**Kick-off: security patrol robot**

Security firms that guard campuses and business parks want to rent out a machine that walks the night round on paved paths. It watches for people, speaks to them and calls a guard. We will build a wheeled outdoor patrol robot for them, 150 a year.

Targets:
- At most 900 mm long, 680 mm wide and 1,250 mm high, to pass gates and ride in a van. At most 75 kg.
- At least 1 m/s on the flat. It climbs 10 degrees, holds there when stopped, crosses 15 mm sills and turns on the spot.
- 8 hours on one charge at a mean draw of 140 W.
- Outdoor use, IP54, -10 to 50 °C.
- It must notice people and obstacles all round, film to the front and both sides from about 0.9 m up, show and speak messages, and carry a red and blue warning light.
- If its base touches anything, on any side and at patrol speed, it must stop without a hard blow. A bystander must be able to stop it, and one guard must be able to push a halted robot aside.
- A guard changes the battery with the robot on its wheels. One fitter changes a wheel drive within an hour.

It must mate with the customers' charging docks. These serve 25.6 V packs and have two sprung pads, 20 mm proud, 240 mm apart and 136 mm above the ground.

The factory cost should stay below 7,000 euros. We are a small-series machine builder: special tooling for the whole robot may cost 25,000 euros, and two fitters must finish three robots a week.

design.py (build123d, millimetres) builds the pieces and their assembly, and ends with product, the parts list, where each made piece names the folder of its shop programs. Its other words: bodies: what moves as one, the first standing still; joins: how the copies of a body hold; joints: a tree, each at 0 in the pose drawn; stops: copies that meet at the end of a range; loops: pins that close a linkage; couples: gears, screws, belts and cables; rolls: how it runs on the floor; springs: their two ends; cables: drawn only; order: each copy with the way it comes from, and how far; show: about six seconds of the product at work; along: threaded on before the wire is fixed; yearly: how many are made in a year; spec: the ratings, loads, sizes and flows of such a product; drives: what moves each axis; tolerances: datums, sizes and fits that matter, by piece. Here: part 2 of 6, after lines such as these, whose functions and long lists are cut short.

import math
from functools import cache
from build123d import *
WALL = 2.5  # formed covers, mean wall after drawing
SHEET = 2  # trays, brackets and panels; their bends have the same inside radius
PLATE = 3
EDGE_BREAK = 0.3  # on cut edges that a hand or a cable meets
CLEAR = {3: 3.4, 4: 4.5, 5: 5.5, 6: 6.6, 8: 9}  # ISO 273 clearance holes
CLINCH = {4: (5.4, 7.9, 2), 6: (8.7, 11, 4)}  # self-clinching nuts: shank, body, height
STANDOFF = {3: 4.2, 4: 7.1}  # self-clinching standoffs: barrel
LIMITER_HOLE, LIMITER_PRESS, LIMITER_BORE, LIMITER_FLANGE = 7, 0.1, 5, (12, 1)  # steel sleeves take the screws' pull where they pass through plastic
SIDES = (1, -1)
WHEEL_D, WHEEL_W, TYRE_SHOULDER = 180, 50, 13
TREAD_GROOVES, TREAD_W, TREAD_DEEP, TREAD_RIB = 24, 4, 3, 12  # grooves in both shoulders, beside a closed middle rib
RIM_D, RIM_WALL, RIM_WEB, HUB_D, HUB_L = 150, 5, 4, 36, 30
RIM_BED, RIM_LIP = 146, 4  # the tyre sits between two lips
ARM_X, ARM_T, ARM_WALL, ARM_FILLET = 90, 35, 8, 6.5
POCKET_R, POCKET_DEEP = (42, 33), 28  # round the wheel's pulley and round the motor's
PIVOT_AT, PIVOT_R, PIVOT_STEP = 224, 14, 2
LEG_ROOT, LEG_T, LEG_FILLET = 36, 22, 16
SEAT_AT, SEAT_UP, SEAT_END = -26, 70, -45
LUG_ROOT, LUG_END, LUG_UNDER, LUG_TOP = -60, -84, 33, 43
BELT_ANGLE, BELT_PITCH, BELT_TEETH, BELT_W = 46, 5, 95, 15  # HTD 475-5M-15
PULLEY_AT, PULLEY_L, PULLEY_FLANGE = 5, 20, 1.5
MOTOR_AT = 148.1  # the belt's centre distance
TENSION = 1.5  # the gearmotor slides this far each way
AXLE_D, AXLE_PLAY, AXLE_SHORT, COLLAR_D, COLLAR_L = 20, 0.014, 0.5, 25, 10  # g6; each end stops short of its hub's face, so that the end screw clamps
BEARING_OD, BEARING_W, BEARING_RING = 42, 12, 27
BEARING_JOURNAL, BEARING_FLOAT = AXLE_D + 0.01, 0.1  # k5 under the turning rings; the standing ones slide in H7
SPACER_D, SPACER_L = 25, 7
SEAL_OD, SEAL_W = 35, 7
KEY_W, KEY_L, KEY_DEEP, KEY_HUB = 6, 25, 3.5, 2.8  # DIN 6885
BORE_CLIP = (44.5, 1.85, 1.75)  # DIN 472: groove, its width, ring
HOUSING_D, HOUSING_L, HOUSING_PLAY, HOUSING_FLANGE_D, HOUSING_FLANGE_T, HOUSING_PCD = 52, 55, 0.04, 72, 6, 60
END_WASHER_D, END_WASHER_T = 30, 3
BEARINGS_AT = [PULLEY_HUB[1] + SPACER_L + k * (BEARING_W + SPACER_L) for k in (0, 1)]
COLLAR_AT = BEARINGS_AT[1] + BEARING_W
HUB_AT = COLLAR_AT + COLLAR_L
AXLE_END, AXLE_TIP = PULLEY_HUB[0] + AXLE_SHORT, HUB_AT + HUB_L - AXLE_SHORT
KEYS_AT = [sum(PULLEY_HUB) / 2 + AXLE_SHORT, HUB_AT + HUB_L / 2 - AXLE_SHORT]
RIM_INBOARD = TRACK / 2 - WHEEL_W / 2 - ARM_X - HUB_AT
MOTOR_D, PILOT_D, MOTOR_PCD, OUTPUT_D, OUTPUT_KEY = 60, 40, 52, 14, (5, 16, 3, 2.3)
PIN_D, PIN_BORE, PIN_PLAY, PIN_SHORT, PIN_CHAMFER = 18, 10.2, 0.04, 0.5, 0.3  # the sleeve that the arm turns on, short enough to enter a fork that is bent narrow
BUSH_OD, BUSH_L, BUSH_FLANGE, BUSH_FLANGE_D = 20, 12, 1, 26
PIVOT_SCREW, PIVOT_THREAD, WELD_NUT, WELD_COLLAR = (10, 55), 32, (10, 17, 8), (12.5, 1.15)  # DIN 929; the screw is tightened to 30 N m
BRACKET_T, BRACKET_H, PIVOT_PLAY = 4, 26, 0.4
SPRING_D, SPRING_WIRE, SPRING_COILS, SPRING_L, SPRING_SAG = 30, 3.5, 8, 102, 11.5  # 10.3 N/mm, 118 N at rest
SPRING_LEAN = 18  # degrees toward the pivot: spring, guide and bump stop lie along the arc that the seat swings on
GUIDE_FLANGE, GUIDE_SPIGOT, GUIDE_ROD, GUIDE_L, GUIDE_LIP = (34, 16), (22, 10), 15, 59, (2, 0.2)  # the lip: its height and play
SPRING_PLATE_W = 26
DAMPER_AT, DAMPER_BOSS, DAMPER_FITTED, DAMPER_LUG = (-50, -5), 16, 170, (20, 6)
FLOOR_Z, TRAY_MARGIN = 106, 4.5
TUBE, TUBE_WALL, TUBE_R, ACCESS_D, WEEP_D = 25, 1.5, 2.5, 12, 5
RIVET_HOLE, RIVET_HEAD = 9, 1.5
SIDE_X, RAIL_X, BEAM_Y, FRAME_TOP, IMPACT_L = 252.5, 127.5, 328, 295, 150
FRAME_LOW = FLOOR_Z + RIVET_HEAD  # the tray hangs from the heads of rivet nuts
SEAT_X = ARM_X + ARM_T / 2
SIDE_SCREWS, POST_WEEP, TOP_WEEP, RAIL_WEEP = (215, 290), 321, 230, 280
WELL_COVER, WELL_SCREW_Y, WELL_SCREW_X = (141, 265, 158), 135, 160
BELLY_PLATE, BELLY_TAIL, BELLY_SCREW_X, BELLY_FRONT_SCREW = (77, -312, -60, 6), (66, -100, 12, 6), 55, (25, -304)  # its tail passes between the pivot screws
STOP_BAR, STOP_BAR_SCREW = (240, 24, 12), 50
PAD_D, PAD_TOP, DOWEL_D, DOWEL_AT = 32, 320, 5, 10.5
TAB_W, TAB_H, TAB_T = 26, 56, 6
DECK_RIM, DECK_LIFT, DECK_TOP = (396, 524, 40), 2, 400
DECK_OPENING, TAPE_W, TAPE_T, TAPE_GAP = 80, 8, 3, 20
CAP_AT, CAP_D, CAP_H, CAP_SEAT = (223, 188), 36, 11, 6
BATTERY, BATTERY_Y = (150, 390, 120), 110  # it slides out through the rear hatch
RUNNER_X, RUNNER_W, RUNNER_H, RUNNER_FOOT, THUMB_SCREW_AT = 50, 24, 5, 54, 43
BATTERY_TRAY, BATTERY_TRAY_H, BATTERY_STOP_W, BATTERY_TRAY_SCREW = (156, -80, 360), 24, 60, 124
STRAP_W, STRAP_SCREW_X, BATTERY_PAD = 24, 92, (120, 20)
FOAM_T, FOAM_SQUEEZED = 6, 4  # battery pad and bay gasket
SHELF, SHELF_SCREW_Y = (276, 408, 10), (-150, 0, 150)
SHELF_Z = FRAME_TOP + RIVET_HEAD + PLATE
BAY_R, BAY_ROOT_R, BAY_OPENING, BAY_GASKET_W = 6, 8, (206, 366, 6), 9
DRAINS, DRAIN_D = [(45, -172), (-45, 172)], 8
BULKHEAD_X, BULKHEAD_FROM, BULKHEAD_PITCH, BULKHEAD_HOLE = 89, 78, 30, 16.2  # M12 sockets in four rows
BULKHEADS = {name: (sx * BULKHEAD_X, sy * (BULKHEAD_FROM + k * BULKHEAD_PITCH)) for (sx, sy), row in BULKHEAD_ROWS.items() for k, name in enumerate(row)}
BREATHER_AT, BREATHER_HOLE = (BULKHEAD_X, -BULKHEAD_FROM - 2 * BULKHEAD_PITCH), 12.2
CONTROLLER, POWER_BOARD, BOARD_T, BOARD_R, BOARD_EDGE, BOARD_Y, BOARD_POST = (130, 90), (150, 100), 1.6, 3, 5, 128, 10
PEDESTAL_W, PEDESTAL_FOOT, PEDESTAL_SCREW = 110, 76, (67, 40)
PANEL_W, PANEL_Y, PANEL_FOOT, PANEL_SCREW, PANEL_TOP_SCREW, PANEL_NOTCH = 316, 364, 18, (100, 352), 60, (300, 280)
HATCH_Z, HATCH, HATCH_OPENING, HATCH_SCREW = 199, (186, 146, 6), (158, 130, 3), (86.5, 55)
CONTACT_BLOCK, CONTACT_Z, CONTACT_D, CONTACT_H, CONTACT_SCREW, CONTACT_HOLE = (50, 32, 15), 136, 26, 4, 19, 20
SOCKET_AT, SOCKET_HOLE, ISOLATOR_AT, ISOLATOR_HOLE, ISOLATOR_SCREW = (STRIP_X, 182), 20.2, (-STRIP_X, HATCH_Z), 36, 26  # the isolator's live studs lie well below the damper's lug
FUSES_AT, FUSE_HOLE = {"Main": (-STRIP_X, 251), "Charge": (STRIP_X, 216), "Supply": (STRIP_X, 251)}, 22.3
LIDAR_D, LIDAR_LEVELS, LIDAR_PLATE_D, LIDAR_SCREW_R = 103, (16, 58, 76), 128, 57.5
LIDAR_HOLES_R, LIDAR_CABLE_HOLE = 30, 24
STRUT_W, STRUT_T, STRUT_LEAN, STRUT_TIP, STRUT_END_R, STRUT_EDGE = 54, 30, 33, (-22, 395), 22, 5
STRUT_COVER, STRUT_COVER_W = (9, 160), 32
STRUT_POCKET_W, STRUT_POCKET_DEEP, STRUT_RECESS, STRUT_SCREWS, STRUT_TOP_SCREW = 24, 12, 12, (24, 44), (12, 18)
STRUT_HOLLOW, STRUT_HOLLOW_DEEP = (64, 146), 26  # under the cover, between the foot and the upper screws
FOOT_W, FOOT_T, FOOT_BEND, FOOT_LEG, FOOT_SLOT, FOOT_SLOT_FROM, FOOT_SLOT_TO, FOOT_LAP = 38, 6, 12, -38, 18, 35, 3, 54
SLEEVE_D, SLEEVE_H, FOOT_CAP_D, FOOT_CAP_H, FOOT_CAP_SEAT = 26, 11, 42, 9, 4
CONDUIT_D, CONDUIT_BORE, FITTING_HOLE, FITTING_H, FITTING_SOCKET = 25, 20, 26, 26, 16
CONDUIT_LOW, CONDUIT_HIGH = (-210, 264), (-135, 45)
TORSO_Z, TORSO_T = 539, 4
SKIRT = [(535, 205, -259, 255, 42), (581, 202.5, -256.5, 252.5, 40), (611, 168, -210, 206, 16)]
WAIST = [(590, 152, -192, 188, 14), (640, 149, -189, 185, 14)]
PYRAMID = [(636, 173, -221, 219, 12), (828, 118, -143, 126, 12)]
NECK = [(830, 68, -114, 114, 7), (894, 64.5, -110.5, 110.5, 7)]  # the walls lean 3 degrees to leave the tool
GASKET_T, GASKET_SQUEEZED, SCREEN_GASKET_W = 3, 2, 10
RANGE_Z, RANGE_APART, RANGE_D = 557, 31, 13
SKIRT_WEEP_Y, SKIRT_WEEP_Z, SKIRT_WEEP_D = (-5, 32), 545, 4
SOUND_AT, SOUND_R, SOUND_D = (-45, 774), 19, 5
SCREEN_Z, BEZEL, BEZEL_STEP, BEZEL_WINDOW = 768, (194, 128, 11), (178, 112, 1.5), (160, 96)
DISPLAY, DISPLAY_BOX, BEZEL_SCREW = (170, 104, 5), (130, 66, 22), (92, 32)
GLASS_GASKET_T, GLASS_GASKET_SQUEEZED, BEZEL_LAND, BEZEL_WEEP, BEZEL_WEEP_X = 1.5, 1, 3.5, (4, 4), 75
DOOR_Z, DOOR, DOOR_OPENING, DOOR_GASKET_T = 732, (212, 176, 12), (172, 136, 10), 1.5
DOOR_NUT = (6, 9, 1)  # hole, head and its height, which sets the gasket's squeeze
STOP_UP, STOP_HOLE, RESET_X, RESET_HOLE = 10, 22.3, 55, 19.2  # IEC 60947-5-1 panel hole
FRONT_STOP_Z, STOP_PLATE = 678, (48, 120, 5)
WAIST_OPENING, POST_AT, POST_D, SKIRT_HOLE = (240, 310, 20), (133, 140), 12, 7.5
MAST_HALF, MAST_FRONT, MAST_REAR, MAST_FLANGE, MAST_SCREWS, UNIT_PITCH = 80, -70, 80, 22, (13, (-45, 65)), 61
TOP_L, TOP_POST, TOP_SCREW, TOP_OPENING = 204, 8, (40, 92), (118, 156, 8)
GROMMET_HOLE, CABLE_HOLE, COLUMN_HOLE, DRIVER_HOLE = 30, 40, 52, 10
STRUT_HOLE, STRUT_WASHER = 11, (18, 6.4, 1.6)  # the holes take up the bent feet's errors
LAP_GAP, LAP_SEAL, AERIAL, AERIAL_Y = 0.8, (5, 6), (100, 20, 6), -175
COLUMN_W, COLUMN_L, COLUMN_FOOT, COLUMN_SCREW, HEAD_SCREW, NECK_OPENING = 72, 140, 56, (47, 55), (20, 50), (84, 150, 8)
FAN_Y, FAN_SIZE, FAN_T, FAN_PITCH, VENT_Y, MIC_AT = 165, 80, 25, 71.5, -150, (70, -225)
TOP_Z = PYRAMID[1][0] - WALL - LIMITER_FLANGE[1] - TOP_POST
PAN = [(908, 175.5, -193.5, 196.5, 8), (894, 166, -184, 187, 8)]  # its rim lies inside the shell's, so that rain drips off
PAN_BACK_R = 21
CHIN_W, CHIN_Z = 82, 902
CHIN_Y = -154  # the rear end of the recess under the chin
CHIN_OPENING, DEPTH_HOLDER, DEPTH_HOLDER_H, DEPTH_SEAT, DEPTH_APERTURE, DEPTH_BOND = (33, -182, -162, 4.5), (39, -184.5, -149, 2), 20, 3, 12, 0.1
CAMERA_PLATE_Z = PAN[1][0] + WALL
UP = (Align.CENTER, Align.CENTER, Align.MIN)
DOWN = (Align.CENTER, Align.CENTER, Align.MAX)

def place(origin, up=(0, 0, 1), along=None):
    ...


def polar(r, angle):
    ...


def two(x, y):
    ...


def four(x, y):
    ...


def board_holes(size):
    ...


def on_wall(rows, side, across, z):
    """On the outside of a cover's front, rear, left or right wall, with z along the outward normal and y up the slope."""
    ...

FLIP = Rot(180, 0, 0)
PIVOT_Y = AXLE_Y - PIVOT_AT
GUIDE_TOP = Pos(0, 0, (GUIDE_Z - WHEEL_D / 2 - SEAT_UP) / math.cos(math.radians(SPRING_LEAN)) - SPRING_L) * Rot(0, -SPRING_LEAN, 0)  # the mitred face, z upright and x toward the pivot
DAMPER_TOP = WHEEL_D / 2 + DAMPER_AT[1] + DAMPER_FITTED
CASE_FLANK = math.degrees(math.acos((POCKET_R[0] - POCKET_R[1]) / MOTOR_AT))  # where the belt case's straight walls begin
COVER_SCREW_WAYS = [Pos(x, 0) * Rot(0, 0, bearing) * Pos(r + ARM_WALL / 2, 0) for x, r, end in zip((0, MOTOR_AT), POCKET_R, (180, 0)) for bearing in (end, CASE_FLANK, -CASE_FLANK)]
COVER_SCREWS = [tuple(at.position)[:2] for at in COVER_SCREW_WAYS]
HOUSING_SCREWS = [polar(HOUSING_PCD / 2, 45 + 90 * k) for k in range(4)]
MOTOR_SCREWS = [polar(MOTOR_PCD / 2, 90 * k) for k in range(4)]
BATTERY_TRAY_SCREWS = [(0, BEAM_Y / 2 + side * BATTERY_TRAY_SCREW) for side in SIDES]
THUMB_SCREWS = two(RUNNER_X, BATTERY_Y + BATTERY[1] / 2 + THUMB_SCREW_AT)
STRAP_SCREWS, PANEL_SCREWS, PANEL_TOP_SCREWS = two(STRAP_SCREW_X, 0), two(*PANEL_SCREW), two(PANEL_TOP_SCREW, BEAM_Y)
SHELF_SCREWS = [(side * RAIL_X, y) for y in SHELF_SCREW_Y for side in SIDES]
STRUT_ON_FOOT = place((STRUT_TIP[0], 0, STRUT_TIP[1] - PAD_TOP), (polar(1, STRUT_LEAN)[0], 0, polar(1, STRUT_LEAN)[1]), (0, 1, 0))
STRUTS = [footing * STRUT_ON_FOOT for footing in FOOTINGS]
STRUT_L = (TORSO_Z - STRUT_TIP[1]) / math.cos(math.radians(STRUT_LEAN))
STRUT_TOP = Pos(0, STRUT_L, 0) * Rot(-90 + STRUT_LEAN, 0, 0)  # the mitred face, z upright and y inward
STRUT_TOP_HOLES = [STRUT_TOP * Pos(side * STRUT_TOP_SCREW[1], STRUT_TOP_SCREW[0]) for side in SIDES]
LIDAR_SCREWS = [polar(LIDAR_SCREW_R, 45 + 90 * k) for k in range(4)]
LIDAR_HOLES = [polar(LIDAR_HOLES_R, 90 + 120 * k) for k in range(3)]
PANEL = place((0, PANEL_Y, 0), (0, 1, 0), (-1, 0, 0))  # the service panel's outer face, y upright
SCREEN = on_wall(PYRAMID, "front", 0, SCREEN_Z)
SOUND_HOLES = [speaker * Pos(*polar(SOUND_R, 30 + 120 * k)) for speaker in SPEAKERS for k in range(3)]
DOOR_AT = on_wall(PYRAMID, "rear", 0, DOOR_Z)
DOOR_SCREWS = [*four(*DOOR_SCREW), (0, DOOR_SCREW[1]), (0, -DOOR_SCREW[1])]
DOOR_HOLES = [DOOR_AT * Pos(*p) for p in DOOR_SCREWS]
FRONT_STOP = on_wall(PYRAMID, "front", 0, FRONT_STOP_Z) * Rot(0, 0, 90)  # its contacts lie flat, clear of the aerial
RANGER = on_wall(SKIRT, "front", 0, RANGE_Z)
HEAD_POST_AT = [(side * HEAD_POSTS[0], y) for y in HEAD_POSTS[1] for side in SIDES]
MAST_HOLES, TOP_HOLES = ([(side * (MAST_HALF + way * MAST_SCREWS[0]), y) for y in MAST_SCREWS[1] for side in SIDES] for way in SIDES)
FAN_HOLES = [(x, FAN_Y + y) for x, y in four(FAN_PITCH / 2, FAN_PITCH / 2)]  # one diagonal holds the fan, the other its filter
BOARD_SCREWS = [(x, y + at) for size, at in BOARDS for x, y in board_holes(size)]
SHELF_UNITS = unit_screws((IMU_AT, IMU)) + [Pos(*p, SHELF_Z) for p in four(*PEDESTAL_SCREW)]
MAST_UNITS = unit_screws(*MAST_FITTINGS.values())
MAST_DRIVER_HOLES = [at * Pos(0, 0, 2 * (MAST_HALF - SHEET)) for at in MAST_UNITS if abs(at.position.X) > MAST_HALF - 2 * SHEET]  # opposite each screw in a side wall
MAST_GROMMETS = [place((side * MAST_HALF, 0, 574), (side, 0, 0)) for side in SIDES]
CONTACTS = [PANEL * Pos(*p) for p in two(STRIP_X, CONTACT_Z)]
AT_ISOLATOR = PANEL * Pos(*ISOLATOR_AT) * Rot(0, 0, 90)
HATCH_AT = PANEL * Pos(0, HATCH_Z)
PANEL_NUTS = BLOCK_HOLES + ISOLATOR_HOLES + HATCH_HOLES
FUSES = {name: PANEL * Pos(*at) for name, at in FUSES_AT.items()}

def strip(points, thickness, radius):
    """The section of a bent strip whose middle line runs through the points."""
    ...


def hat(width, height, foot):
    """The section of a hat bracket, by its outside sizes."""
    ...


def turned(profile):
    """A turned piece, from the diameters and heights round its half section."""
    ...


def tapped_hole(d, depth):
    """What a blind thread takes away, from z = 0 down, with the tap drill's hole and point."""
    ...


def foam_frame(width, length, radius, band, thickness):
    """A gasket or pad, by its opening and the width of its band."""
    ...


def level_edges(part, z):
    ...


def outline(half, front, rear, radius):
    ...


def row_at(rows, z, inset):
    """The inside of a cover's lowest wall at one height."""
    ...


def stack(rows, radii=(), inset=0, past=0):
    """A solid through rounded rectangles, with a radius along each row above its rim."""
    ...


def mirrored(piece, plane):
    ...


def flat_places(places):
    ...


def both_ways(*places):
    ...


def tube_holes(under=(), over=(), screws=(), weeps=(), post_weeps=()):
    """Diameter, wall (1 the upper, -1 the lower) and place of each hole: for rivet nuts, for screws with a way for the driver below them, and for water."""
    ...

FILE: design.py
# Every tube drains at its lowest face; a post does so through the tube that it stands on
TUBES = {
    "Side rail": (2 * BEAM_Y + TUBE, tube_holes(under=both_ways(WELL_SCREW_Y, *SIDE_SCREWS), post_weeps=both_ways(POST_WEEP))),
    "Cross tube": (2 * SIDE_X - TUBE, tube_holes(under=both_ways(WELL_SCREW_X, BELLY_SCREW_X), over=both_ways(STRAP_SCREW_X), weeps=[0])),
    "Battery rail": (BEAM_Y - TUBE, tube_holes(under=[0], screws=both_ways(BATTERY_TRAY_SCREW))),
    "Impact beam": (IMPACT_L, tube_holes(under=both_ways(STOP_BAR_SCREW), post_weeps=[0])),
    "Frame post": (FRAME_TOP - FRAME_LOW - 2 * TUBE, []),
    "Top beam": (2 * SIDE_X + TUBE, tube_holes(over=both_ways(PANEL_TOP_SCREW), weeps=both_ways(TOP_WEEP))),
    "Top rail": (2 * BEAM_Y - TUBE, tube_holes(over=SHELF_SCREW_Y, weeps=both_ways(RAIL_WEEP))),
}


def frame_tube(length, holes):
    with BuildPart() as tube:
        with BuildSketch(Plane.YZ):
            RectangleRounded(TUBE, TUBE, TUBE_R)
            RectangleRounded(TUBE - 2 * TUBE_WALL, TUBE - 2 * TUBE_WALL, TUBE_R - TUBE_WALL, mode=Mode.SUBTRACT)
        extrude(amount=length / 2, both=True)
        for d, wall, x in holes:
            with Locations((x, 0, wall * TUBE / 2)):
                Hole(d / 2, 2 * TUBE_WALL)
    return tube.part


def make_side_rail():
    return frame_tube(*TUBES["Side rail"])


def make_cross_tube():
    return frame_tube(*TUBES["Cross tube"])


def make_battery_rail():
    return frame_tube(*TUBES["Battery rail"])


def make_impact_beam():
    return frame_tube(*TUBES["Impact beam"])


def make_frame_post():
    return frame_tube(*TUBES["Frame post"])


def make_top_beam():
    return frame_tube(*TUBES["Top beam"])


def make_top_rail():
    return frame_tube(*TUBES["Top rail"])


PAD_H = PAD_TOP - FRAME_TOP
PAD_THREAD, DOWEL_DEEP, DOWEL_DRILL = 16, 10, 4.8
DOWEL_TIP = DOWEL_DEEP + 0.5 + 0.3 * DOWEL_DRILL


def make_strut_pad():
    with BuildPart() as pad:
        Cylinder(PAD_D / 2, PAD_H, align=DOWN)
        chamfer(pad.edges().group_by(Axis.Z)[-1], 0.5)
        add(tapped_hole(8, PAD_THREAD), mode=Mode.SUBTRACT)
        with Locations((-DOWEL_AT, 0)):
            add(turned([(0, 0), (DOWEL_D, 0), (DOWEL_D, -DOWEL_DEEP), (DOWEL_DRILL, -DOWEL_DEEP), (DOWEL_DRILL, -DOWEL_DEEP - 0.5), (0, -DOWEL_TIP)]), mode=Mode.SUBTRACT)
    return pad.part


CHEEKS = (PIVOT_STEP - BUSH_FLANGE - PIVOT_PLAY / 2, ARM_T + BUSH_FLANGE + PIVOT_PLAY / 2 + PIN_SHORT)  # inner faces of the pivot bracket, as bent
BRACKET_REACH = FRAME_LOW - WHEEL_D / 2
PIN_HOLES = (WELD_COLLAR[0], PIVOT_SCREW[0] + 0.2)  # the inboard one centres the weld nut by its collar, DIN 929
PIN_L = CHEEKS[1] - CHEEKS[0] - PIN_SHORT


def make_pivot_bracket():
    low, high, web = CHEEKS[0] - BRACKET_T / 2, CHEEKS[1] + BRACKET_T / 2, BRACKET_REACH - BRACKET_T / 2
    with BuildPart() as bracket:  # one fork under the cross tube for both arms of a side
        with BuildSketch(Plane.YZ):
            add(strip([(0, low), (web, low), (web, high), (0, high)], BRACKET_T, BRACKET_T))
        extrude(amount=TUBE / 2, both=True)
        with BuildSketch(Plane.XY.offset(low), Plane.XY.offset(high)):
            with Locations(*two(PIVOT_Y, 0)):
                Circle(BRACKET_H / 2)
            with Locations((0, -BRACKET_H / 2)):
                Rectangle(2 * PIVOT_Y, BRACKET_H / 2 + BRACKET_REACH - 2.5 * BRACKET_T, align=(Align.CENTER, Align.MIN))
        extrude(amount=BRACKET_T / 2, both=True)
        for z, d in zip((low, high), PIN_HOLES):
            with Locations(*[(*p, z) for p in two(PIVOT_Y, 0)]):
                Hole(d / 2, BRACKET_T)
    return bracket.part


def pivot_sleeve_profile():
    d = PIN_D - PIN_PLAY
    return [(d - 2 * PIN_CHAMFER, 0), (d, PIN_CHAMFER), (d, PIN_L - PIN_CHAMFER), (d - 2 * PIN_CHAMFER, PIN_L)]


def make_pivot_sleeve():
    return turned([(PIN_BORE, 0), *pivot_sleeve_profile(), (PIN_BORE, PIN_L)])  # the screw draws both cheeks onto its ends, so the arm's rocking never reaches the screw


def make_spring_plate():
    with BuildPart() as plate:  # under the top rail, over the spring
        with BuildSketch():
            with Locations((-GUIDE_FLANGE[0] / 2, 0)):
                RectangleRounded(GUIDE_FLANGE[0] / 2 + RAIL_X + TUBE / 2 - SEAT_X, SPRING_PLATE_W, 4, align=(Align.MIN, Align.CENTER))
        extrude(amount=BRACKET_T)
        Hole(CLEAR[6] / 2)
    return plate.part


def make_damper_lug():
    width, thickness = DAMPER_LUG
    with BuildPart() as lug:
        with BuildSketch():
            Circle(width / 2)
            Rectangle(FRAME_TOP - TUBE - DAMPER_TOP, width, align=(Align.MAX, Align.CENTER))
        extrude(amount=-thickness)
        Hole(6 / 2)
    return lug.part


def make_shell_tab():
    x, z = RAIL_X + TUBE / 2 + TAB_T / 2 - CAP_AT[0], -TAB_T / 2
    with BuildPart() as tab:
        with BuildSketch(Plane.XZ):
            add(strip([(x, -TAB_H), (x, z), (TAB_W / 2, z)], TAB_T, TAB_T))
        extrude(amount=TAB_W / 2, both=True)
        fillet(tab.edges().filter_by(Axis.Z).group_by(Axis.X)[-1], 6)
        Hole(6 / 2, 2 * TAB_T)
    return tab.part


# ---------------------------------------------------------------- Wheel drives


def belt_case(wall=0):
    """The outline round both pulleys, along the belt."""
    ends = [(Vector(x, 0), r + wall) for x, r in zip((0, MOTOR_AT), POCKET_R)]
    with BuildSketch() as case:
        for centre, r in ends:
            with Locations(centre):
                Circle(r)
        Polygon(*[centre + Vector(polar(r, side * CASE_FLANK)) for side in (-1, 1) for centre, r in ends[::-side]], align=None)
    return case.sketch


def arm_outline():
    seat = [(x, SEAT_UP - (x - SEAT_AT) * math.tan(math.radians(SPRING_LEAN))) for x in (LEG_ROOT, SEAT_END)]
    with BuildSketch() as plan:
        add(belt_case(ARM_WALL), rotation=BELT_ANGLE)
        with Locations((PIVOT_AT, 0)):
            Circle(PIVOT_R)
        Polygon((0, -LEG_ROOT / 2), (PIVOT_AT, -PIVOT_R), (PIVOT_AT, PIVOT_R), (0, LEG_ROOT / 2), align=None)
        Polygon((LUG_END, LUG_UNDER), (0, LUG_UNDER), *seat, (LUG_ROOT, LUG_TOP), (LUG_END, LUG_TOP), align=None)  # spring seat and droop lug
        fillet(plan.vertices().filter_by(lambda v: v.X in (LUG_END, SEAT_END)), 2)
        rim = POCKET_R[0] + ARM_WALL
        for near, radius in (((rim, LEG_ROOT / 2), LEG_FILLET), ((rim, -LEG_ROOT / 2), LEG_FILLET), ((SEAT_END, LUG_UNDER), ARM_FILLET), ((LUG_ROOT, LUG_TOP), ARM_FILLET), ((0, SEAT_UP), ARM_FILLET)):
            fillet(plan.vertices().filter_by(lambda v: v.Y * near[1] > 0).sort_by_distance(near)[0], radius)
        with Locations(DAMPER_AT):
            Circle(DAMPER_BOSS / 2)
        fillet(plan.vertices().filter_by(lambda v: abs(math.hypot(v.X, v.Y) - rim) < 0.01).sort_by_distance(DAMPER_AT)[:2], ARM_FILLET)
    return plan.sketch


def leg_relief(short):
    """The leg is thinner than the belt case; the relief ends this far short of the pivot."""
    with BuildSketch() as relief:
        with Locations((0, -LEG_ROOT)):
            Rectangle(PIVOT_AT - short, LEG_ROOT + SEAT_UP - ARM_WALL, align=Align.MIN)
        add(belt_case(ARM_WALL + 0.5), rotation=BELT_ANGLE, mode=Mode.SUBTRACT)
    return relief.sketch


ARM_BELT = Rot(0, 0, BELT_ANGLE)
COVER_THREAD, SEAT_THREAD, DAMPER_THREAD, CASE_WEEP_DEEP = 8, 19, 12, 12
SEAT_HOLE = Pos(SEAT_AT, SEAT_UP, ARM_T / 2) * Rot(0, 0, -SPRING_LEAN) * Rot(-90, 0, 0)
CASE_WEEP = place((0, -POCKET_R[0] - ARM_WALL, PULLEY_AT), (0, -1, 0))  # drains the belt case at its lowest point, beside the belt


def pilot_slot():
    """The gearmotor slides along the belt."""
    with BuildSketch() as slot:
        with Locations((MOTOR_AT, 0)):
            SlotCenterToCenter(2 * TENSION, PILOT_D + 0.1)
    return slot.sketch


def motor_slots():
    """The two that lie along the belt run on into the pilot's slot."""
    with BuildSketch() as slots:
        for x, y in MOTOR_SCREWS:
            run_on = math.copysign(CLEAR[5], x) if abs(x) > abs(y) else 0
            with Locations((MOTOR_AT + x - run_on / 2, y)):
                SlotCenterToCenter(2 * TENSION + abs(run_on), CLEAR[5])
    return slots.sketch


@cache
def make_swing_arm():
    with BuildPart() as arm:
        extrude(arm_outline(), amount=ARM_T)
        chamfer(level_edges(arm, 0) + level_edges(arm, ARM_T), EDGE_BREAK)
        extrude(leg_relief(-2 * PIVOT_R), amount=PIVOT_STEP, mode=Mode.SUBTRACT)
        extrude(leg_relief(1.5 * PIVOT_R), amount=ARM_T - LEG_T, mode=Mode.SUBTRACT)
        extrude(ARM_BELT * belt_case(), amount=POCKET_DEEP, mode=Mode.SUBTRACT)
        for slots in (pilot_slot(), motor_slots()):
            extrude(ARM_BELT * slots, amount=ARM_T, mode=Mode.SUBTRACT)
        Hole(HOUSING_D / 2)
        with Locations((PIVOT_AT, 0)):
            Hole(BUSH_OD / 2)
        with Locations((*DAMPER_AT, ARM_T)):
            add(tapped_hole(6, DAMPER_THREAD), mode=Mode.SUBTRACT)
        with Locations(ARM_BELT):
            with Locations(*HOUSING_SCREWS):
                Hole(4 / 2)
            with Locations(*[Pos(*p) * FLIP for p in COVER_SCREWS]):
                add(tapped_hole(4, COVER_THREAD), mode=Mode.SUBTRACT)
        with Locations(SEAT_HOLE):
            add(tapped_hole(6, SEAT_THREAD), mode=Mode.SUBTRACT)
        with Locations(CASE_WEEP):
            Hole(WEEP_D / 2, CASE_WEEP_DEEP)
        for x, y, z, d, way in ((0, 0, ARM_T, HOUSING_D, -1), (PIVOT_AT, 0, ARM_T, BUSH_OD, -1), (PIVOT_AT, 0, PIVOT_STEP, BUSH_OD, 1)):  # lead-ins
            with Locations((x, y, z)):
                add(turned([(0, 0), (d + 1, 0), (d, way * 0.5), (0, way * 0.5)]), mode=Mode.SUBTRACT)
    return arm.part


def make_mirrored_swing_arm():
    return mirrored(make_swing_arm(), Plane.XZ)


def make_belt_cover():
    with BuildPart() as cover:
        extrude(belt_case(ARM_WALL), amount=-SHEET)
        with BuildSketch():  # open slots: a hole would leave too thin a web
            with Locations(*COVER_SCREW_WAYS):
                SlotCenterPoint((5, 0), (10, 0), CLEAR[4])
        extrude(amount=-SHEET, mode=Mode.SUBTRACT)
    return cover.part


def housing_profile():
    """Outside from the inboard end, then the bore back again."""
    spigot, flange, shoulder = HOUSING_D - HOUSING_PLAY, ARM_T - POCKET_DEEP, COLLAR_AT - POCKET_DEEP
    clip = BEARINGS_AT[0] - BEARING_FLOAT - POCKET_DEEP
    outside = [(spigot - 1, 0), (spigot, 0.5), (spigot, flange), (HOUSING_FLANGE_D, flange), (HOUSING_FLANGE_D, flange + HOUSING_FLANGE_T),
               (HOUSING_D, flange + HOUSING_FLANGE_T), (HOUSING_D, HOUSING_L - 1), (HOUSING_D - 2, HOUSING_L)]
    bore = [(SEAL_OD + 1, HOUSING_L), (SEAL_OD, HOUSING_L - 0.5), (SEAL_OD, shoulder), (BEARING_OD, shoulder), (BEARING_OD, clip), (BORE_CLIP[0], clip),
            (BORE_CLIP[0], clip - BORE_CLIP[1]), (BEARING_OD, clip - BORE_CLIP[1]), (BEARING_OD, 0.5), (BEARING_OD + 1, 0)]
    return outside, bore


def make_bearing_housing():
    outside, bore = housing_profile()
    with BuildPart() as housing:
        add(turned(outside + bore))
        with Locations(*HOUSING_SCREWS):
            Hole(CLEAR[4] / 2)
    return housing.part


AXLE_THREAD = 16


def axle_profile():
    slip = AXLE_D - AXLE_PLAY
    return [(slip - 1, AXLE_END), (slip, AXLE_END + 0.5), (slip, BEARINGS_AT[0] - 1), (BEARING_JOURNAL, BEARINGS_AT[0]), (BEARING_JOURNAL, COLLAR_AT),
            (COLLAR_D - 1, COLLAR_AT), (COLLAR_D, COLLAR_AT + 1), (COLLAR_D, HUB_AT - 1), (COLLAR_D - 0.6, HUB_AT), (slip, HUB_AT), (slip, AXLE_TIP - 0.5), (slip - 1, AXLE_TIP)]


def make_axle():
    with BuildPart() as axle:
        add(turned([(0, AXLE_END), *axle_profile(), (0, AXLE_TIP)]))
        with BuildSketch(Plane.YZ.offset(AXLE_D / 2 - KEY_DEEP)):
            with Locations(*[(0, z) for z in KEYS_AT]):
                SlotOverall(KEY_L, KEY_W, rotation=90)
        extrude(amount=KEY_W, mode=Mode.SUBTRACT)
        with Locations(Pos(0, 0, AXLE_TIP), Pos(0, 0, AXLE_END) * FLIP):
            add(tapped_hole(8, AXLE_THREAD), mode=Mode.SUBTRACT)
    return axle.part


SPACER_BORE = AXLE_D + 0.2


def ring(outside, bore, height):
    with BuildPart() as piece:
        with BuildSketch():
            Circle(outside / 2)
            Circle(bore / 2, mode=Mode.SUBTRACT)
        extrude(amount=height)
    return piece.part


def make_axle_spacer():
    return ring(SPACER_D, SPACER_BORE, SPACER_L)


def make_wheel_washer():
    return ring(END_WASHER_D, CLEAR[8], END_WASHER_T)


def tyre_seat():
    inboard, outboard = RIM_INBOARD, RIM_INBOARD + WHEEL_W
    return [(RIM_D, inboard), (RIM_D, inboard + RIM_LIP), (RIM_BED, inboard + RIM_LIP), (RIM_BED, outboard - RIM_LIP), (RIM_D, outboard - RIM_LIP), (RIM_D, outboard)]


def make_wheel_rim():
    bore, outboard = RIM_D - 2 * RIM_WALL, RIM_INBOARD + WHEEL_W
    with BuildPart() as rim:
        add(turned([(AXLE_D + 1, 0), (bore, 0), (bore, RIM_INBOARD), *tyre_seat(), (AXLE_D, outboard), (AXLE_D, 0.5)]))
        with BuildSketch(Plane.XY.offset(RIM_WEB)):  # the dish
            Circle(bore / 2)
            Circle(HUB_D / 2, mode=Mode.SUBTRACT)
        extrude(amount=WHEEL_W, mode=Mode.SUBTRACT)
        with BuildSketch():
            Rectangle(AXLE_D / 2 + KEY_HUB, KEY_W, align=(Align.MIN, Align.CENTER))
        extrude(amount=HUB_L, mode=Mode.SUBTRACT)
    return rim.part


def make_tyre():
    with BuildPart() as tyre:
        with BuildSketch(Plane.XZ) as section:
            Polygon(*[(d / 2, z) for d, z in ((WHEEL_D, RIM_INBOARD), (WHEEL_D, RIM_INBOARD + WHEEL_W), *tyre_seat()[::-1])], align=None)
            fillet(section.vertices().group_by(Axis.X)[-1], TYRE_SHOULDER)
        revolve(axis=Axis.Z)
        for side in SIDES:
            with BuildSketch(Plane.XY.offset(RIM_INBOARD + (WHEEL_W + side * TREAD_RIB) / 2)):
                with PolarLocations(WHEEL_D / 2, TREAD_GROOVES, start_angle=side * 90 / TREAD_GROOVES):
                    SlotOverall(2 * TREAD_DEEP, TREAD_W)
            extrude(amount=side * WHEEL_W / 2, mode=Mode.SUBTRACT)
    return tyre.part


def make_spring():
    return ring(SPRING_D, SPRING_D - 2 * SPRING_WIRE, SPRING_L)


GUIDE_THREAD = 16


def guide_profile():
    (flange, height), (spigot, lead) = GUIDE_FLANGE, GUIDE_SPIGOT
    return [(GUIDE_ROD - 1, -GUIDE_L), (GUIDE_ROD, -GUIDE_L + 0.5), (GUIDE_ROD, -2 * lead), (spigot, -lead), (spigot, 0), (flange, 0), (flange, height)]


def make_spring_guide():
    (flange, height), (lip, play) = GUIDE_FLANGE, GUIDE_LIP
    with BuildPart() as guide:  # its mitred flange lies flat under the spring plate; a lip behind the plate's edge keeps it from turning and sliding
        add(turned([(0, -GUIDE_L), *guide_profile(), (0, height)]))
        split(bisect_by=Plane(GUIDE_TOP).offset(lip), keep=Keep.BOTTOM)
        with Locations(GUIDE_TOP):
            with Locations((-SPRING_PLATE_W / 2 - play, 0)):
                Box(2 * flange, 2 * flange, lip, align=(Align.MIN, Align.CENTER, Align.MIN), mode=Mode.SUBTRACT)
            add(tapped_hole(6, GUIDE_THREAD), mode=Mode.SUBTRACT)
    return guide.part


# ---------------------------------------------------------------- Carriers of the base's electrics

BATTERY_TRAY_Z = FRAME_LOW + TUBE
BATTERY_Z = BATTERY_TRAY_Z + SHEET + RUNNER_H
STRAP_Z = BATTERY_TRAY_Z + RIVET_HEAD
STRAP_H = BATTERY_Z + BATTERY[2] + FOAM_SQUEEZED + SHEET - STRAP_Z


def make_battery_pad():
    with BuildPart() as pad:
        with BuildSketch():
            RectangleRounded(*BATTERY_PAD, 5)
        extrude(amount=-FOAM_T)
    return pad.part


def make_bay_gasket():
    return foam_frame(*[size + 2 for size in BAY_OPENING], BAY_GASKET_W, FOAM_T)


def make_battery_tray():
    width, front, rear = BATTERY_TRAY
    x, z, stop = (width - SHEET) / 2, SHEET / 2, BATTERY_Y - (BATTERY[1] + SHEET) / 2 - 0.5
    with BuildPart() as tray:
        with BuildSketch(Plane.XZ.offset(-rear)):
            add(strip([(-x, BATTERY_TRAY_H), (-x, z), (x, z), (x, BATTERY_TRAY_H)], SHEET, SHEET))
        extrude(amount=rear - front)
        with BuildSketch(Plane.YZ):  # the battery's stop
            add(strip([(0, z), (stop, z), (stop, BATTERY_TRAY_H)], SHEET, SHEET))
        extrude(amount=BATTERY_STOP_W / 2, both=True)
        with Locations(*BATTERY_TRAY_SCREWS, *THUMB_SCREWS):
            Hole(CLINCH[6][0] / 2, 2 * SHEET)
    return tray.part


def make_battery_strap():
    with BuildPart() as strap:  # holds the battery's front end down
        with BuildSketch(Plane.XZ):
            add(hat(BATTERY_TRAY[0] + 2 * SHEET + 1, STRAP_H, STRAP_SCREW_X + 11))
        extrude(amount=STRAP_W / 2, both=True)
        with Locations(*STRAP_SCREWS):
            Hole(CLEAR[6] / 2, 2 * SHEET)
    return strap.part


def make_battery_hatch():
    with BuildPart() as hatch:
        with BuildSketch():
            RectangleRounded(*HATCH)
        extrude(amount=SHEET)
        with Locations(*four(*HATCH_SCREW)):
            Hole(CLEAR[4] / 2)
    return hatch.part


def make_electronics_tray():
    with BuildPart() as tray:
        with BuildSketch():
            RectangleRounded(*SHELF)
        extrude(amount=-PLATE)
        for d, places in ((CLEAR[6], SHELF_SCREWS), (BULKHEAD_HOLE, BULKHEADS.values()), (BREATHER_HOLE, [BREATHER_AT]), (DRAIN_D, DRAINS), (STANDOFF[3], BOARD_SCREWS), (CLINCH[4][0], flat_places(SHELF_UNITS))):
            with Locations(*places):
                Hole(d / 2)
    return tray.part


PEDESTAL_H = DECK_TOP - WALL - SHELF_Z


def make_lidar_pedestal():
    with BuildPart() as pedestal:
        with BuildSketch(Plane.XZ):
            add(hat(PEDESTAL_W, PEDESTAL_H, PEDESTAL_FOOT))
        extrude(amount=PEDESTAL_W / 2, both=True)
        with Locations(*four(*PEDESTAL_SCREW)):
            Hole(CLEAR[4] / 2, 2 * SHEET)
        with Locations((0, 0, PEDESTAL_H)):
            Hole(DECK_OPENING / 2, 2 * SHEET)
            with Locations(*LIDAR_SCREWS):
                Hole(CLINCH[4][0] / 2, 2 * SHEET)
    return pedestal.part


def make_lidar_plate():
    with BuildPart() as plate:
        Cylinder(LIDAR_PLATE_D / 2, PLATE, align=UP)
        Hole(LIDAR_CABLE_HOLE / 2)
        with Locations(*LIDAR_SCREWS, *LIDAR_HOLES):
            Hole(CLEAR[4] / 2)
    return plate.part


def make_service_panel():
    y, low, high = PANEL_Y - SHEET / 2, FLOOR_Z + SHEET / 2, FRAME_TOP + RIVET_HEAD + SHEET / 2
    with BuildPart() as panel:
        with BuildSketch(Plane.YZ):
            add(strip([(PANEL_Y - PANEL_FOOT, low), (y, low), (y, high), (BEAM_Y - TUBE / 2, high)], SHEET, SHEET))
        extrude(amount=PANEL_W / 2, both=True)
        with BuildSketch(Plane(HATCH_AT)):
            RectangleRounded(*HATCH_OPENING)
        extrude(amount=-SHEET, mode=Mode.SUBTRACT)
        for d, places in ((CLINCH[4][0], [(*p, low) for p in PANEL_SCREWS]), (CLEAR[6], [(*p, high) for p in PANEL_TOP_SCREWS]), (CLINCH[4][0], PANEL_NUTS), (CONTACT_HOLE, CONTACTS),
                          (SOCKET_HOLE, [PANEL * Pos(*SOCKET_AT)]), (ISOLATOR_HOLE, [AT_ISOLATOR]), (FUSE_HOLE, FUSES.values())):
            with Locations(*places):
                Hole(d / 2, 2 * SHEET)
    return panel.part


def make_contact_block():
    with BuildPart() as block:
        with BuildSketch():
            RectangleRounded(*CONTACT_BLOCK[:2], 4)
        extrude(amount=CONTACT_BLOCK[2])
        Hole(CLEAR[6] / 2)
        with Locations(*two(CONTACT_SCREW, 0)):
            Hole(CLEAR[4] / 2)
    return block.part


CONTACT_STUD = 34


def contact_profile():
    return [(4.6, -CONTACT_STUD), (6, -CONTACT_STUD + 0.7), (6, 0), (CONTACT_D, 0), (CONTACT_D, CONTACT_H - 1), (CONTACT_D - 2, CONTACT_H)]


def make_charging_contact():
    return turned([(0, -CONTACT_STUD), *contact_profile(), (0, CONTACT_H)])


def circuit_board(size):
    with BuildPart() as board:
        with BuildSketch():
            RectangleRounded(*size, BOARD_R)
            with Locations(*board_holes(size)):
                Circle(3.2 / 2, mode=Mode.SUBTRACT)
        extrude(amount=BOARD_T)
    return board.part


def make_controller_board():
    return circuit_board(CONTROLLER)


def make_power_board():
    return circuit_board(POWER_BOARD)


# ---------------------------------------------------------------- Struts

STRUT_THREAD = 14


def strut_slot(width):
    """The cover's outline, or a narrower one about the same centres."""
    with BuildSketch() as slot:
        with Locations((0, sum(STRUT_COVER) / 2)):
            SlotCenterToCenter(STRUT_COVER[1] - STRUT_COVER[0] - STRUT_COVER_W, width, rotation=90)
    return slot.sketch


def strut_hollow():
    with BuildSketch() as hollow:
        with Locations((0, sum(STRUT_HOLLOW) / 2)):
            RectangleRounded(STRUT_POCKET_W, STRUT_HOLLOW[1] - STRUT_HOLLOW[0], 8.5)
    return hollow.sketch


def strut_plan():
    with BuildSketch() as plan:
        Rectangle(STRUT_W, 1.5 * STRUT_L, align=(Align.CENTER, Align.MIN))
        fillet(plan.vertices().group_by(Axis.Y)[0], STRUT_END_R)
    return plan.sketch


def foot_recess():
    with BuildSketch() as recess:
        RectangleRounded(FOOT_W + 0.4, 2 * (FOOT_LAP + 2), 5.5)
    return recess.sketch


def make_strut():
    with BuildPart() as strut:
        extrude(strut_plan(), amount=-STRUT_T)
        fillet(level_edges(strut, 0).sort_by(Axis.Y)[:-1], STRUT_EDGE)
        split(bisect_by=Plane(STRUT_TOP), keep=Keep.BOTTOM)
        extrude(strut_slot(STRUT_COVER_W), amount=-SHEET, mode=Mode.SUBTRACT)
        extrude(strut_slot(STRUT_POCKET_W), amount=-STRUT_POCKET_DEEP, mode=Mode.SUBTRACT)  # hides the foot's screws
        extrude(strut_hollow(), amount=-STRUT_HOLLOW_DEEP, mode=Mode.SUBTRACT)
        extrude(Pos(0, 0, -STRUT_T) * foot_recess(), amount=STRUT_RECESS, mode=Mode.SUBTRACT)
        with Locations(*[(0, y) for y in STRUT_SCREWS]):
            Hole(CLEAR[6] / 2)
        with Locations(*STRUT_TOP_HOLES):
            add(tapped_hole(6, STRUT_THREAD), mode=Mode.SUBTRACT)
    return strut.part


def make_strut_cover():
    with BuildPart() as cover:
        extrude(strut_slot(STRUT_COVER_W - 0.5), amount=-SHEET)
    return cover.part


FOOT_HOLES = [STRUT_ON_FOOT * Pos(0, y, STRUT_RECESS - STRUT_T) for y in STRUT_SCREWS]

def make_strut_foot():
    top = (STRUT_ON_FOOT * Pos(0, FOOT_LAP, STRUT_RECESS - STRUT_T - FOOT_T / 2)).position
    knee = top.Z - (FOOT_LEG - top.X) / math.tan(math.radians(STRUT_LEAN))
    with BuildPart() as foot:
        with BuildSketch(Plane.XZ):
            add(strip([(FOOT_W, FOOT_T / 2), (FOOT_LEG, FOOT_T / 2), (FOOT_LEG, knee), (top.X, top.Z)], FOOT_T, FOOT_BEND))
        extrude(amount=FOOT_W / 2, both=True)
        with BuildSketch():  # round toe under the cap
            Rectangle(2 * FOOT_W, 2 * FOOT_W, align=(Align.MIN, Align.CENTER))
            Circle(FOOT_W / 2, mode=Mode.SUBTRACT)
        extrude(amount=FOOT_T, mode=Mode.SUBTRACT)
        fillet(foot.edges().filter_by(lambda edge: abs(edge.length - FOOT_T) < 0.01).sort_by(Axis.Z)[-2:], 6)
        with Locations(place((FOOT_LEG, 0, FOOT_SLOT_FROM), (1, 0, 0))):  # a slot through the upper bend leaves two legs
            Hole(FOOT_SLOT / 2, FOOT_T)
        with BuildSketch(Plane.XZ):
            ends = [(STRUT_ON_FOOT * Pos(0, FOOT_SLOT_TO, z)).position for z in (STRUT_RECESS + 1 - STRUT_T, -STRUT_T)]
            Polygon((FOOT_LEG + FOOT_T, FOOT_SLOT_FROM), (FOOT_LEG + FOOT_T, knee), *[(end.X, end.Z) for end in ends], (ends[1].X, FOOT_SLOT_FROM), align=None)
        extrude(amount=FOOT_SLOT / 2, both=True, mode=Mode.SUBTRACT)
        with Locations(STRUT_ON_FOOT * Pos(0, FOOT_SLOT_TO, STRUT_RECESS - STRUT_T)):
            Hole(FOOT_SLOT / 2, FOOT_T + 0.1)
        Hole(CLEAR[8] / 2, 2 * FOOT_T)
        with Locations((-DOWEL_AT, 0)):
            Hole(DOWEL_D / 2 + 0.1, 2 * FOOT_T)
        with Locations(*FOOT_HOLES):
            Hole(6 / 2, 2 * FOOT_T)
    return foot.part


def make_foot_sleeve():
    return ring(SLEEVE_D, CLEAR[8], SLEEVE_H)


FOOT_CAP_BORE = 15


def foot_cap_profile():
    return [(SLEEVE_D + 4, 0), (FOOT_CAP_D, 3), (FOOT_CAP_D, FOOT_CAP_H - 2), (FOOT_CAP_D - 4, FOOT_CAP_H)]


def make_foot_cap():
    return turned([(CLEAR[8], 0), *foot_cap_profile(), (FOOT_CAP_BORE, FOOT_CAP_H), (FOOT_CAP_BORE, FOOT_CAP_SEAT), (CLEAR[8], FOOT_CAP_SEAT)])


# ---------------------------------------------------------------- Torso

MAST_Z = TORSO_Z + TORSO_T
POST_L, POST_THREAD = WAIST[1][0] - WALL - MAST_Z, 10


def make_torso_plate():
    with BuildPart() as plate:
        with BuildSketch():
            add(outline(*row_at(SKIRT, MAST_Z, WALL + LAP_GAP)))
            with Locations((0, FAN_Y)):  # the fan's grille
                for y in range(-30, 31, 10):
                    with Locations((0, y)):
                        SlotOverall(2 * math.sqrt(38**2 - y**2) - 2, 6, mode=Mode.SUBTRACT)
            with Locations((0, VENT_Y)):  # the air's way out
                with GridLocations(0, 12, 1, 7):
                    SlotOverall(140, 6, mode=Mode.SUBTRACT)
        extrude(amount=TORSO_T)
        strut_holes = [tuple((strut * hole).position)[:2] for strut in STRUTS for hole in STRUT_TOP_HOLES]
        for d, places in ((CLEAR[6], strut_holes[:1]), (STRUT_HOLE, strut_holes[1:]), (CLEAR[4], [*MAST_HOLES, *four(*POST_AT), MIC_AT]), (4, FAN_HOLES), (FITTING_HOLE, [CONDUIT_HIGH])):
            with Locations(*places):
                Hole(d / 2)
    return plate.part


@cache
def skirt_body(inset=0, past=0):
    with BuildPart() as body:
        add(stack(SKIRT, (8, 8), inset, past))
        add(stack(WAIST, (6,), inset))
    return body.part


RANGE_HOLES = [RANGER * Pos(side * RANGE_APART / 2, 0) for side in SIDES]
SKIRT_WEEPS = [on_wall(SKIRT, "right", y, SKIRT_WEEP_Z) for y in SKIRT_WEEP_Y]


def make_skirt():
    with BuildPart() as skirt:
        add(skirt_body())
        add(skirt_body(WALL, 1), mode=Mode.SUBTRACT)
        with BuildSketch(Plane.XY.offset(WAIST[1][0])):
            RectangleRounded(*WAIST_OPENING)
            with Locations(*four(*POST_AT)):
                Circle(SKIRT_HOLE / 2)
        extrude(amount=-2 * WALL, mode=Mode.SUBTRACT)
        for d, places in ((RANGE_D, RANGE_HOLES), (SKIRT_WEEP_D, SKIRT_WEEPS)):
            with Locations(*places):
                Hole(d / 2, 2 * WALL)
    return skirt.part


def make_skirt_post():
    with BuildPart() as post:
        Cylinder(POST_D / 2, POST_L, align=UP)
        chamfer(post.edges().filter_by(GeomType.CIRCLE), 0.5)
        with Locations(FLIP, Pos(0, 0, POST_L)):
            add(tapped_hole(4, POST_THREAD), mode=Mode.SUBTRACT)
    return post.part


def make_torso_floor():
    with BuildPart() as floor:  # shuts the pyramid's overhang
        with BuildSketch():
            add(outline(*row_at(PYRAMID, WAIST[1][0] + SHEET, WALL + LAP_GAP)))
            RectangleRounded(*WAIST_OPENING, mode=Mode.SUBTRACT)
        extrude(amount=SHEET)
        with Locations(*four(*POST_AT)):
            Hole(SKIRT_HOLE / 2)
    return floor.part


def make_torso_frame():
    x, y, bend = MAST_HALF - SHEET / 2, MAST_FRONT + SHEET / 2, 2 * SHEET
    with BuildPart() as frame:
        with BuildSketch(Plane.XY.offset(MAST_Z + bend)):
            add(strip([(-x, MAST_REAR), (-x, y), (x, y), (x, MAST_REAR)], SHEET, SHEET))
        extrude(amount=TOP_Z - MAST_Z - 2 * bend)
        with BuildSketch(Plane.XZ.offset(-MAST_REAR)):
            for side in SIDES:  # the lower flanges turn out, the upper ones in
                low, high = MAST_Z + SHEET / 2, TOP_Z - SHEET / 2
                add(strip([(side * (x + MAST_FLANGE), low), (side * x, low), (side * x, high), (side * (x - MAST_FLANGE), high)], SHEET, SHEET))
        extrude(amount=MAST_REAR - MAST_FRONT - 10)
        with Locations(*MAST_UNITS, *[Pos(*p, MAST_Z) for p in MAST_HOLES], *[Pos(*p, TOP_Z) for p in TOP_HOLES]):
            Hole(CLINCH[4][0] / 2, 1.5 * SHEET)
        for d, places in ((GROMMET_HOLE, MAST_GROMMETS), (DRIVER_HOLE, MAST_DRIVER_HOLES)):
            with Locations(*places):
                Hole(d / 2, 1.5 * SHEET)
    return frame.part


def make_torso_top_plate():
    with BuildPart() as plate:
        with BuildSketch():
            RectangleRounded(2 * MAST_HALF, TOP_L, 10)
        extrude(amount=PLATE)
        for d, places in ((CLEAR[4], TOP_HOLES), (STANDOFF[4], four(*TOP_SCREW)), (CLINCH[4][0], four(*COLUMN_SCREW)), (CABLE_HOLE, [(0, 0)])):
            with Locations(*places):
                Hole(d / 2)
    return plate.part


@cache
def pyramid_body(inset=0, past=0):
    return stack(PYRAMID, (8,), inset, past)


BEZEL_HOLES = [SCREEN * Pos(*p) for p in four(*BEZEL_SCREW)]
SCREEN_OPENING = (DISPLAY_BOX[0] + 2, DISPLAY_BOX[1] + 2, 4.5)


def make_pyramid_cover():
    with BuildPart() as cover:
        add(pyramid_body())
        add(pyramid_body(WALL, 1), mode=Mode.SUBTRACT)
        for plane, opening in ((Plane.XY.offset(PYRAMID[1][0]), TOP_OPENING), (Plane(SCREEN), SCREEN_OPENING), (Plane(DOOR_AT), DOOR_OPENING)):
            with BuildSketch(plane):
                RectangleRounded(*opening)
            extrude(amount=2 * WALL, both=True, mode=Mode.SUBTRACT)
        for d, places in ((LIMITER_HOLE, [Pos(*p, PYRAMID[1][0]) for p in four(*TOP_SCREW)]), (CLEAR[3], BEZEL_HOLES), (SOUND_D, SOUND_HOLES), (DOOR_NUT[0], DOOR_HOLES), (STOP_HOLE, [FRONT_STOP])):
            with Locations(*places):
                Hole(d / 2, 2 * WALL)
    return cover.part


def make_torso_door():
    with BuildPart() as door:  # the way to computer, router, switch and the plugs; it takes the blow on the stop button
        with BuildSketch():
            RectangleRounded(*DOOR)
        extrude(amount=SHEET)
        for d, places in ((CLEAR[4], DOOR_SCREWS), (STOP_HOLE, [(0, STOP_UP)]), (RESET_HOLE, two(RESET_X, STOP_UP))):
            with Locations(*places):
                Hole(d / 2)
    return door.part


def make_stop_plate():
    with BuildPart() as plate:  # behind the pyramid cover, it spreads the blow on the front stop button
        with BuildSketch():
            RectangleRounded(*STOP_PLATE)
        extrude(amount=-SHEET)
        Hole(STOP_HOLE / 2)
    return plate.part


def make_door_gasket():
    with BuildPart() as gasket:
        with BuildSketch():
            RectangleRounded(*[size - 1 for size in DOOR])
            RectangleRounded(*[size + 1 for size in DOOR_OPENING], mode=Mode.SUBTRACT)
            with Locations(*DOOR_SCREWS):
                Circle(DOOR_NUT[1] / 2 + 0.5, mode=Mode.SUBTRACT)
        extrude(amount=DOOR_GASKET_T)
    return gasket.part


BEZEL_THREAD, BEZEL_R = 6.5, 3.5
BEZEL_POCKET, BEZEL_DEEP = (DISPLAY[0] + 1, DISPLAY[1] + 1), GASKET_SQUEEZED + DISPLAY[2] + GLASS_GASKET_SQUEEZED
BEZEL_REBATE = [size + 2 * BEZEL_LAND for size in BEZEL_POCKET]


def make_screen_gasket():
    with BuildPart() as gasket:  # seals both the bezel and the display against the cover
        with BuildSketch():
            RectangleRounded(*[size - 1 for size in BEZEL_REBATE], BEZEL_R)
            RectangleRounded(*[size - 1 - 2 * SCREEN_GASKET_W for size in BEZEL_REBATE], BEZEL_R, mode=Mode.SUBTRACT)
        extrude(amount=GASKET_T)
    return gasket.part


def make_glass_gasket():
    with BuildPart() as gasket:  # seals the bezel against the display's front
        with BuildSketch():
            RectangleRounded(*DISPLAY[:2], BEZEL_R)
            RectangleRounded(*BEZEL_WINDOW, BEZEL_R, mode=Mode.SUBTRACT)
        extrude(amount=-GLASS_GASKET_T)
    return gasket.part


def bezel_weeps():
    """Two slots through the lower rail drain the room between the gaskets."""
    with BuildSketch() as weeps:
        with Locations(*two(BEZEL_WEEP_X, -(BEZEL[1] + BEZEL_POCKET[1]) / 4)):
            SlotCenterToCenter((BEZEL[1] - BEZEL_POCKET[1]) / 2 + 2, BEZEL_WEEP[0], rotation=90)
    return weeps.sketch


def make_screen_bezel():
    with BuildPart() as bezel:
        with BuildSketch():
            RectangleRounded(*BEZEL[:2], 5)
        extrude(amount=BEZEL[2])
        chamfer(bezel.edges().group_by(Axis.Z)[-1], 1)
        for z, size, depth in ((0, BEZEL_WINDOW, BEZEL[2]), (0, BEZEL_POCKET, BEZEL_DEEP), (0, BEZEL_REBATE, GASKET_SQUEEZED), (BEZEL[2], BEZEL_STEP[:2], -BEZEL_STEP[2])):
            with BuildSketch(Plane.XY.offset(z)):
                RectangleRounded(*size, BEZEL_R)
            extrude(amount=depth, mode=Mode.SUBTRACT)
        fronts = bezel.faces().filter_by(Plane.XY).sort_by(Axis.Z)[-2:]
        chamfer([edge for face in fronts for edge in face.inner_wires().edges()], EDGE_BREAK)
        extrude(bezel_weeps(), amount=BEZEL_WEEP[1], mode=Mode.SUBTRACT)
        with Locations(*[Pos(*p) * FLIP for p in four(*BEZEL_SCREW)]):
            add(tapped_hole(3, BEZEL_THREAD), mode=Mode.SUBTRACT)
    return bezel.part


# ---------------------------------------------------------------- Neck and head

COLUMN_H = CAMERA_PLATE_Z - TOP_Z - PLATE


def make_neck_column():
    with BuildPart() as column:
        with BuildSketch(Plane.XZ):
            add(hat(COLUMN_W, COLUMN_H, COLUMN_FOOT))
        extrude(amount=COLUMN_L / 2, both=True)
        with Locations(*four(*COLUMN_SCREW)):
            Hole(CLEAR[4] / 2, 2 * SHEET)
        with Locations((0, 0, COLUMN_H)):
            Hole(COLUMN_HOLE / 2, 2 * SHEET)
            with Locations(*four(*HEAD_SCREW)):
                Hole(CLINCH[4][0] / 2, 2 * SHEET)
    return column.part


def neck_body(inset=0, past=0):
    return stack(NECK, (4,), inset, past)


def make_neck_cover():
    with BuildPart() as cover:
        add(neck_body())
        add(neck_body(WALL, 1), mode=Mode.SUBTRACT)
        with BuildSketch(Plane.XY.offset(NECK[1][0])):
            RectangleRounded(*NECK_OPENING)
        extrude(amount=-2 * WALL, mode=Mode.SUBTRACT)
    return cover.part


def make_neck_gasket():
    with BuildPart() as gasket:  # squeezed by a third
        with BuildSketch():
            add(outline(*row_at(NECK, NECK[0][0], 0)))
            add(outline(*row_at(NECK, NECK[0][0], 6)), mode=Mode.SUBTRACT)
        extrude(amount=GASKET_T)
    return gasket.part


@cache
def pan_body(inset=0, past=0):
    with BuildPart() as chin:
        with Locations((0, CHIN_Y + inset, CHIN_Z + inset)):
            Box(CHIN_W + 2 * inset, CHIN_W, CHIN_W, align=(Align.CENTER, Align.MAX, Align.MAX))
        fillet(chin.edges(), 3 + inset)
    with BuildPart() as body:
        for radius, keep in ((PAN[0][4], Keep.TOP), (PAN_BACK_R, Keep.BOTTOM)):  # its front and its rear half
            add(stack([(*row[:4], radius) for row in PAN], (6,), inset, past).split(Plane.XZ, keep))
        add(chin.part, mode=Mode.SUBTRACT)
    return body.part


def make_head_floor():
    with BuildPart() as pan:
        add(pan_body())
        add(pan_body(WALL, 1), mode=Mode.SUBTRACT)
        with BuildSketch(Plane.XY.offset(PAN[1][0])):
            RectangleRounded(*NECK_OPENING)
            with Locations(*HEAD_POST_AT):
                Circle(LIMITER_HOLE / 2)
        extrude(amount=2 * WALL, mode=Mode.SUBTRACT)
        with BuildSketch(Plane.XY.offset(CHIN_Z)):
            add(outline(*CHIN_OPENING))
        extrude(amount=WALL, mode=Mode.SUBTRACT)
    return pan.part
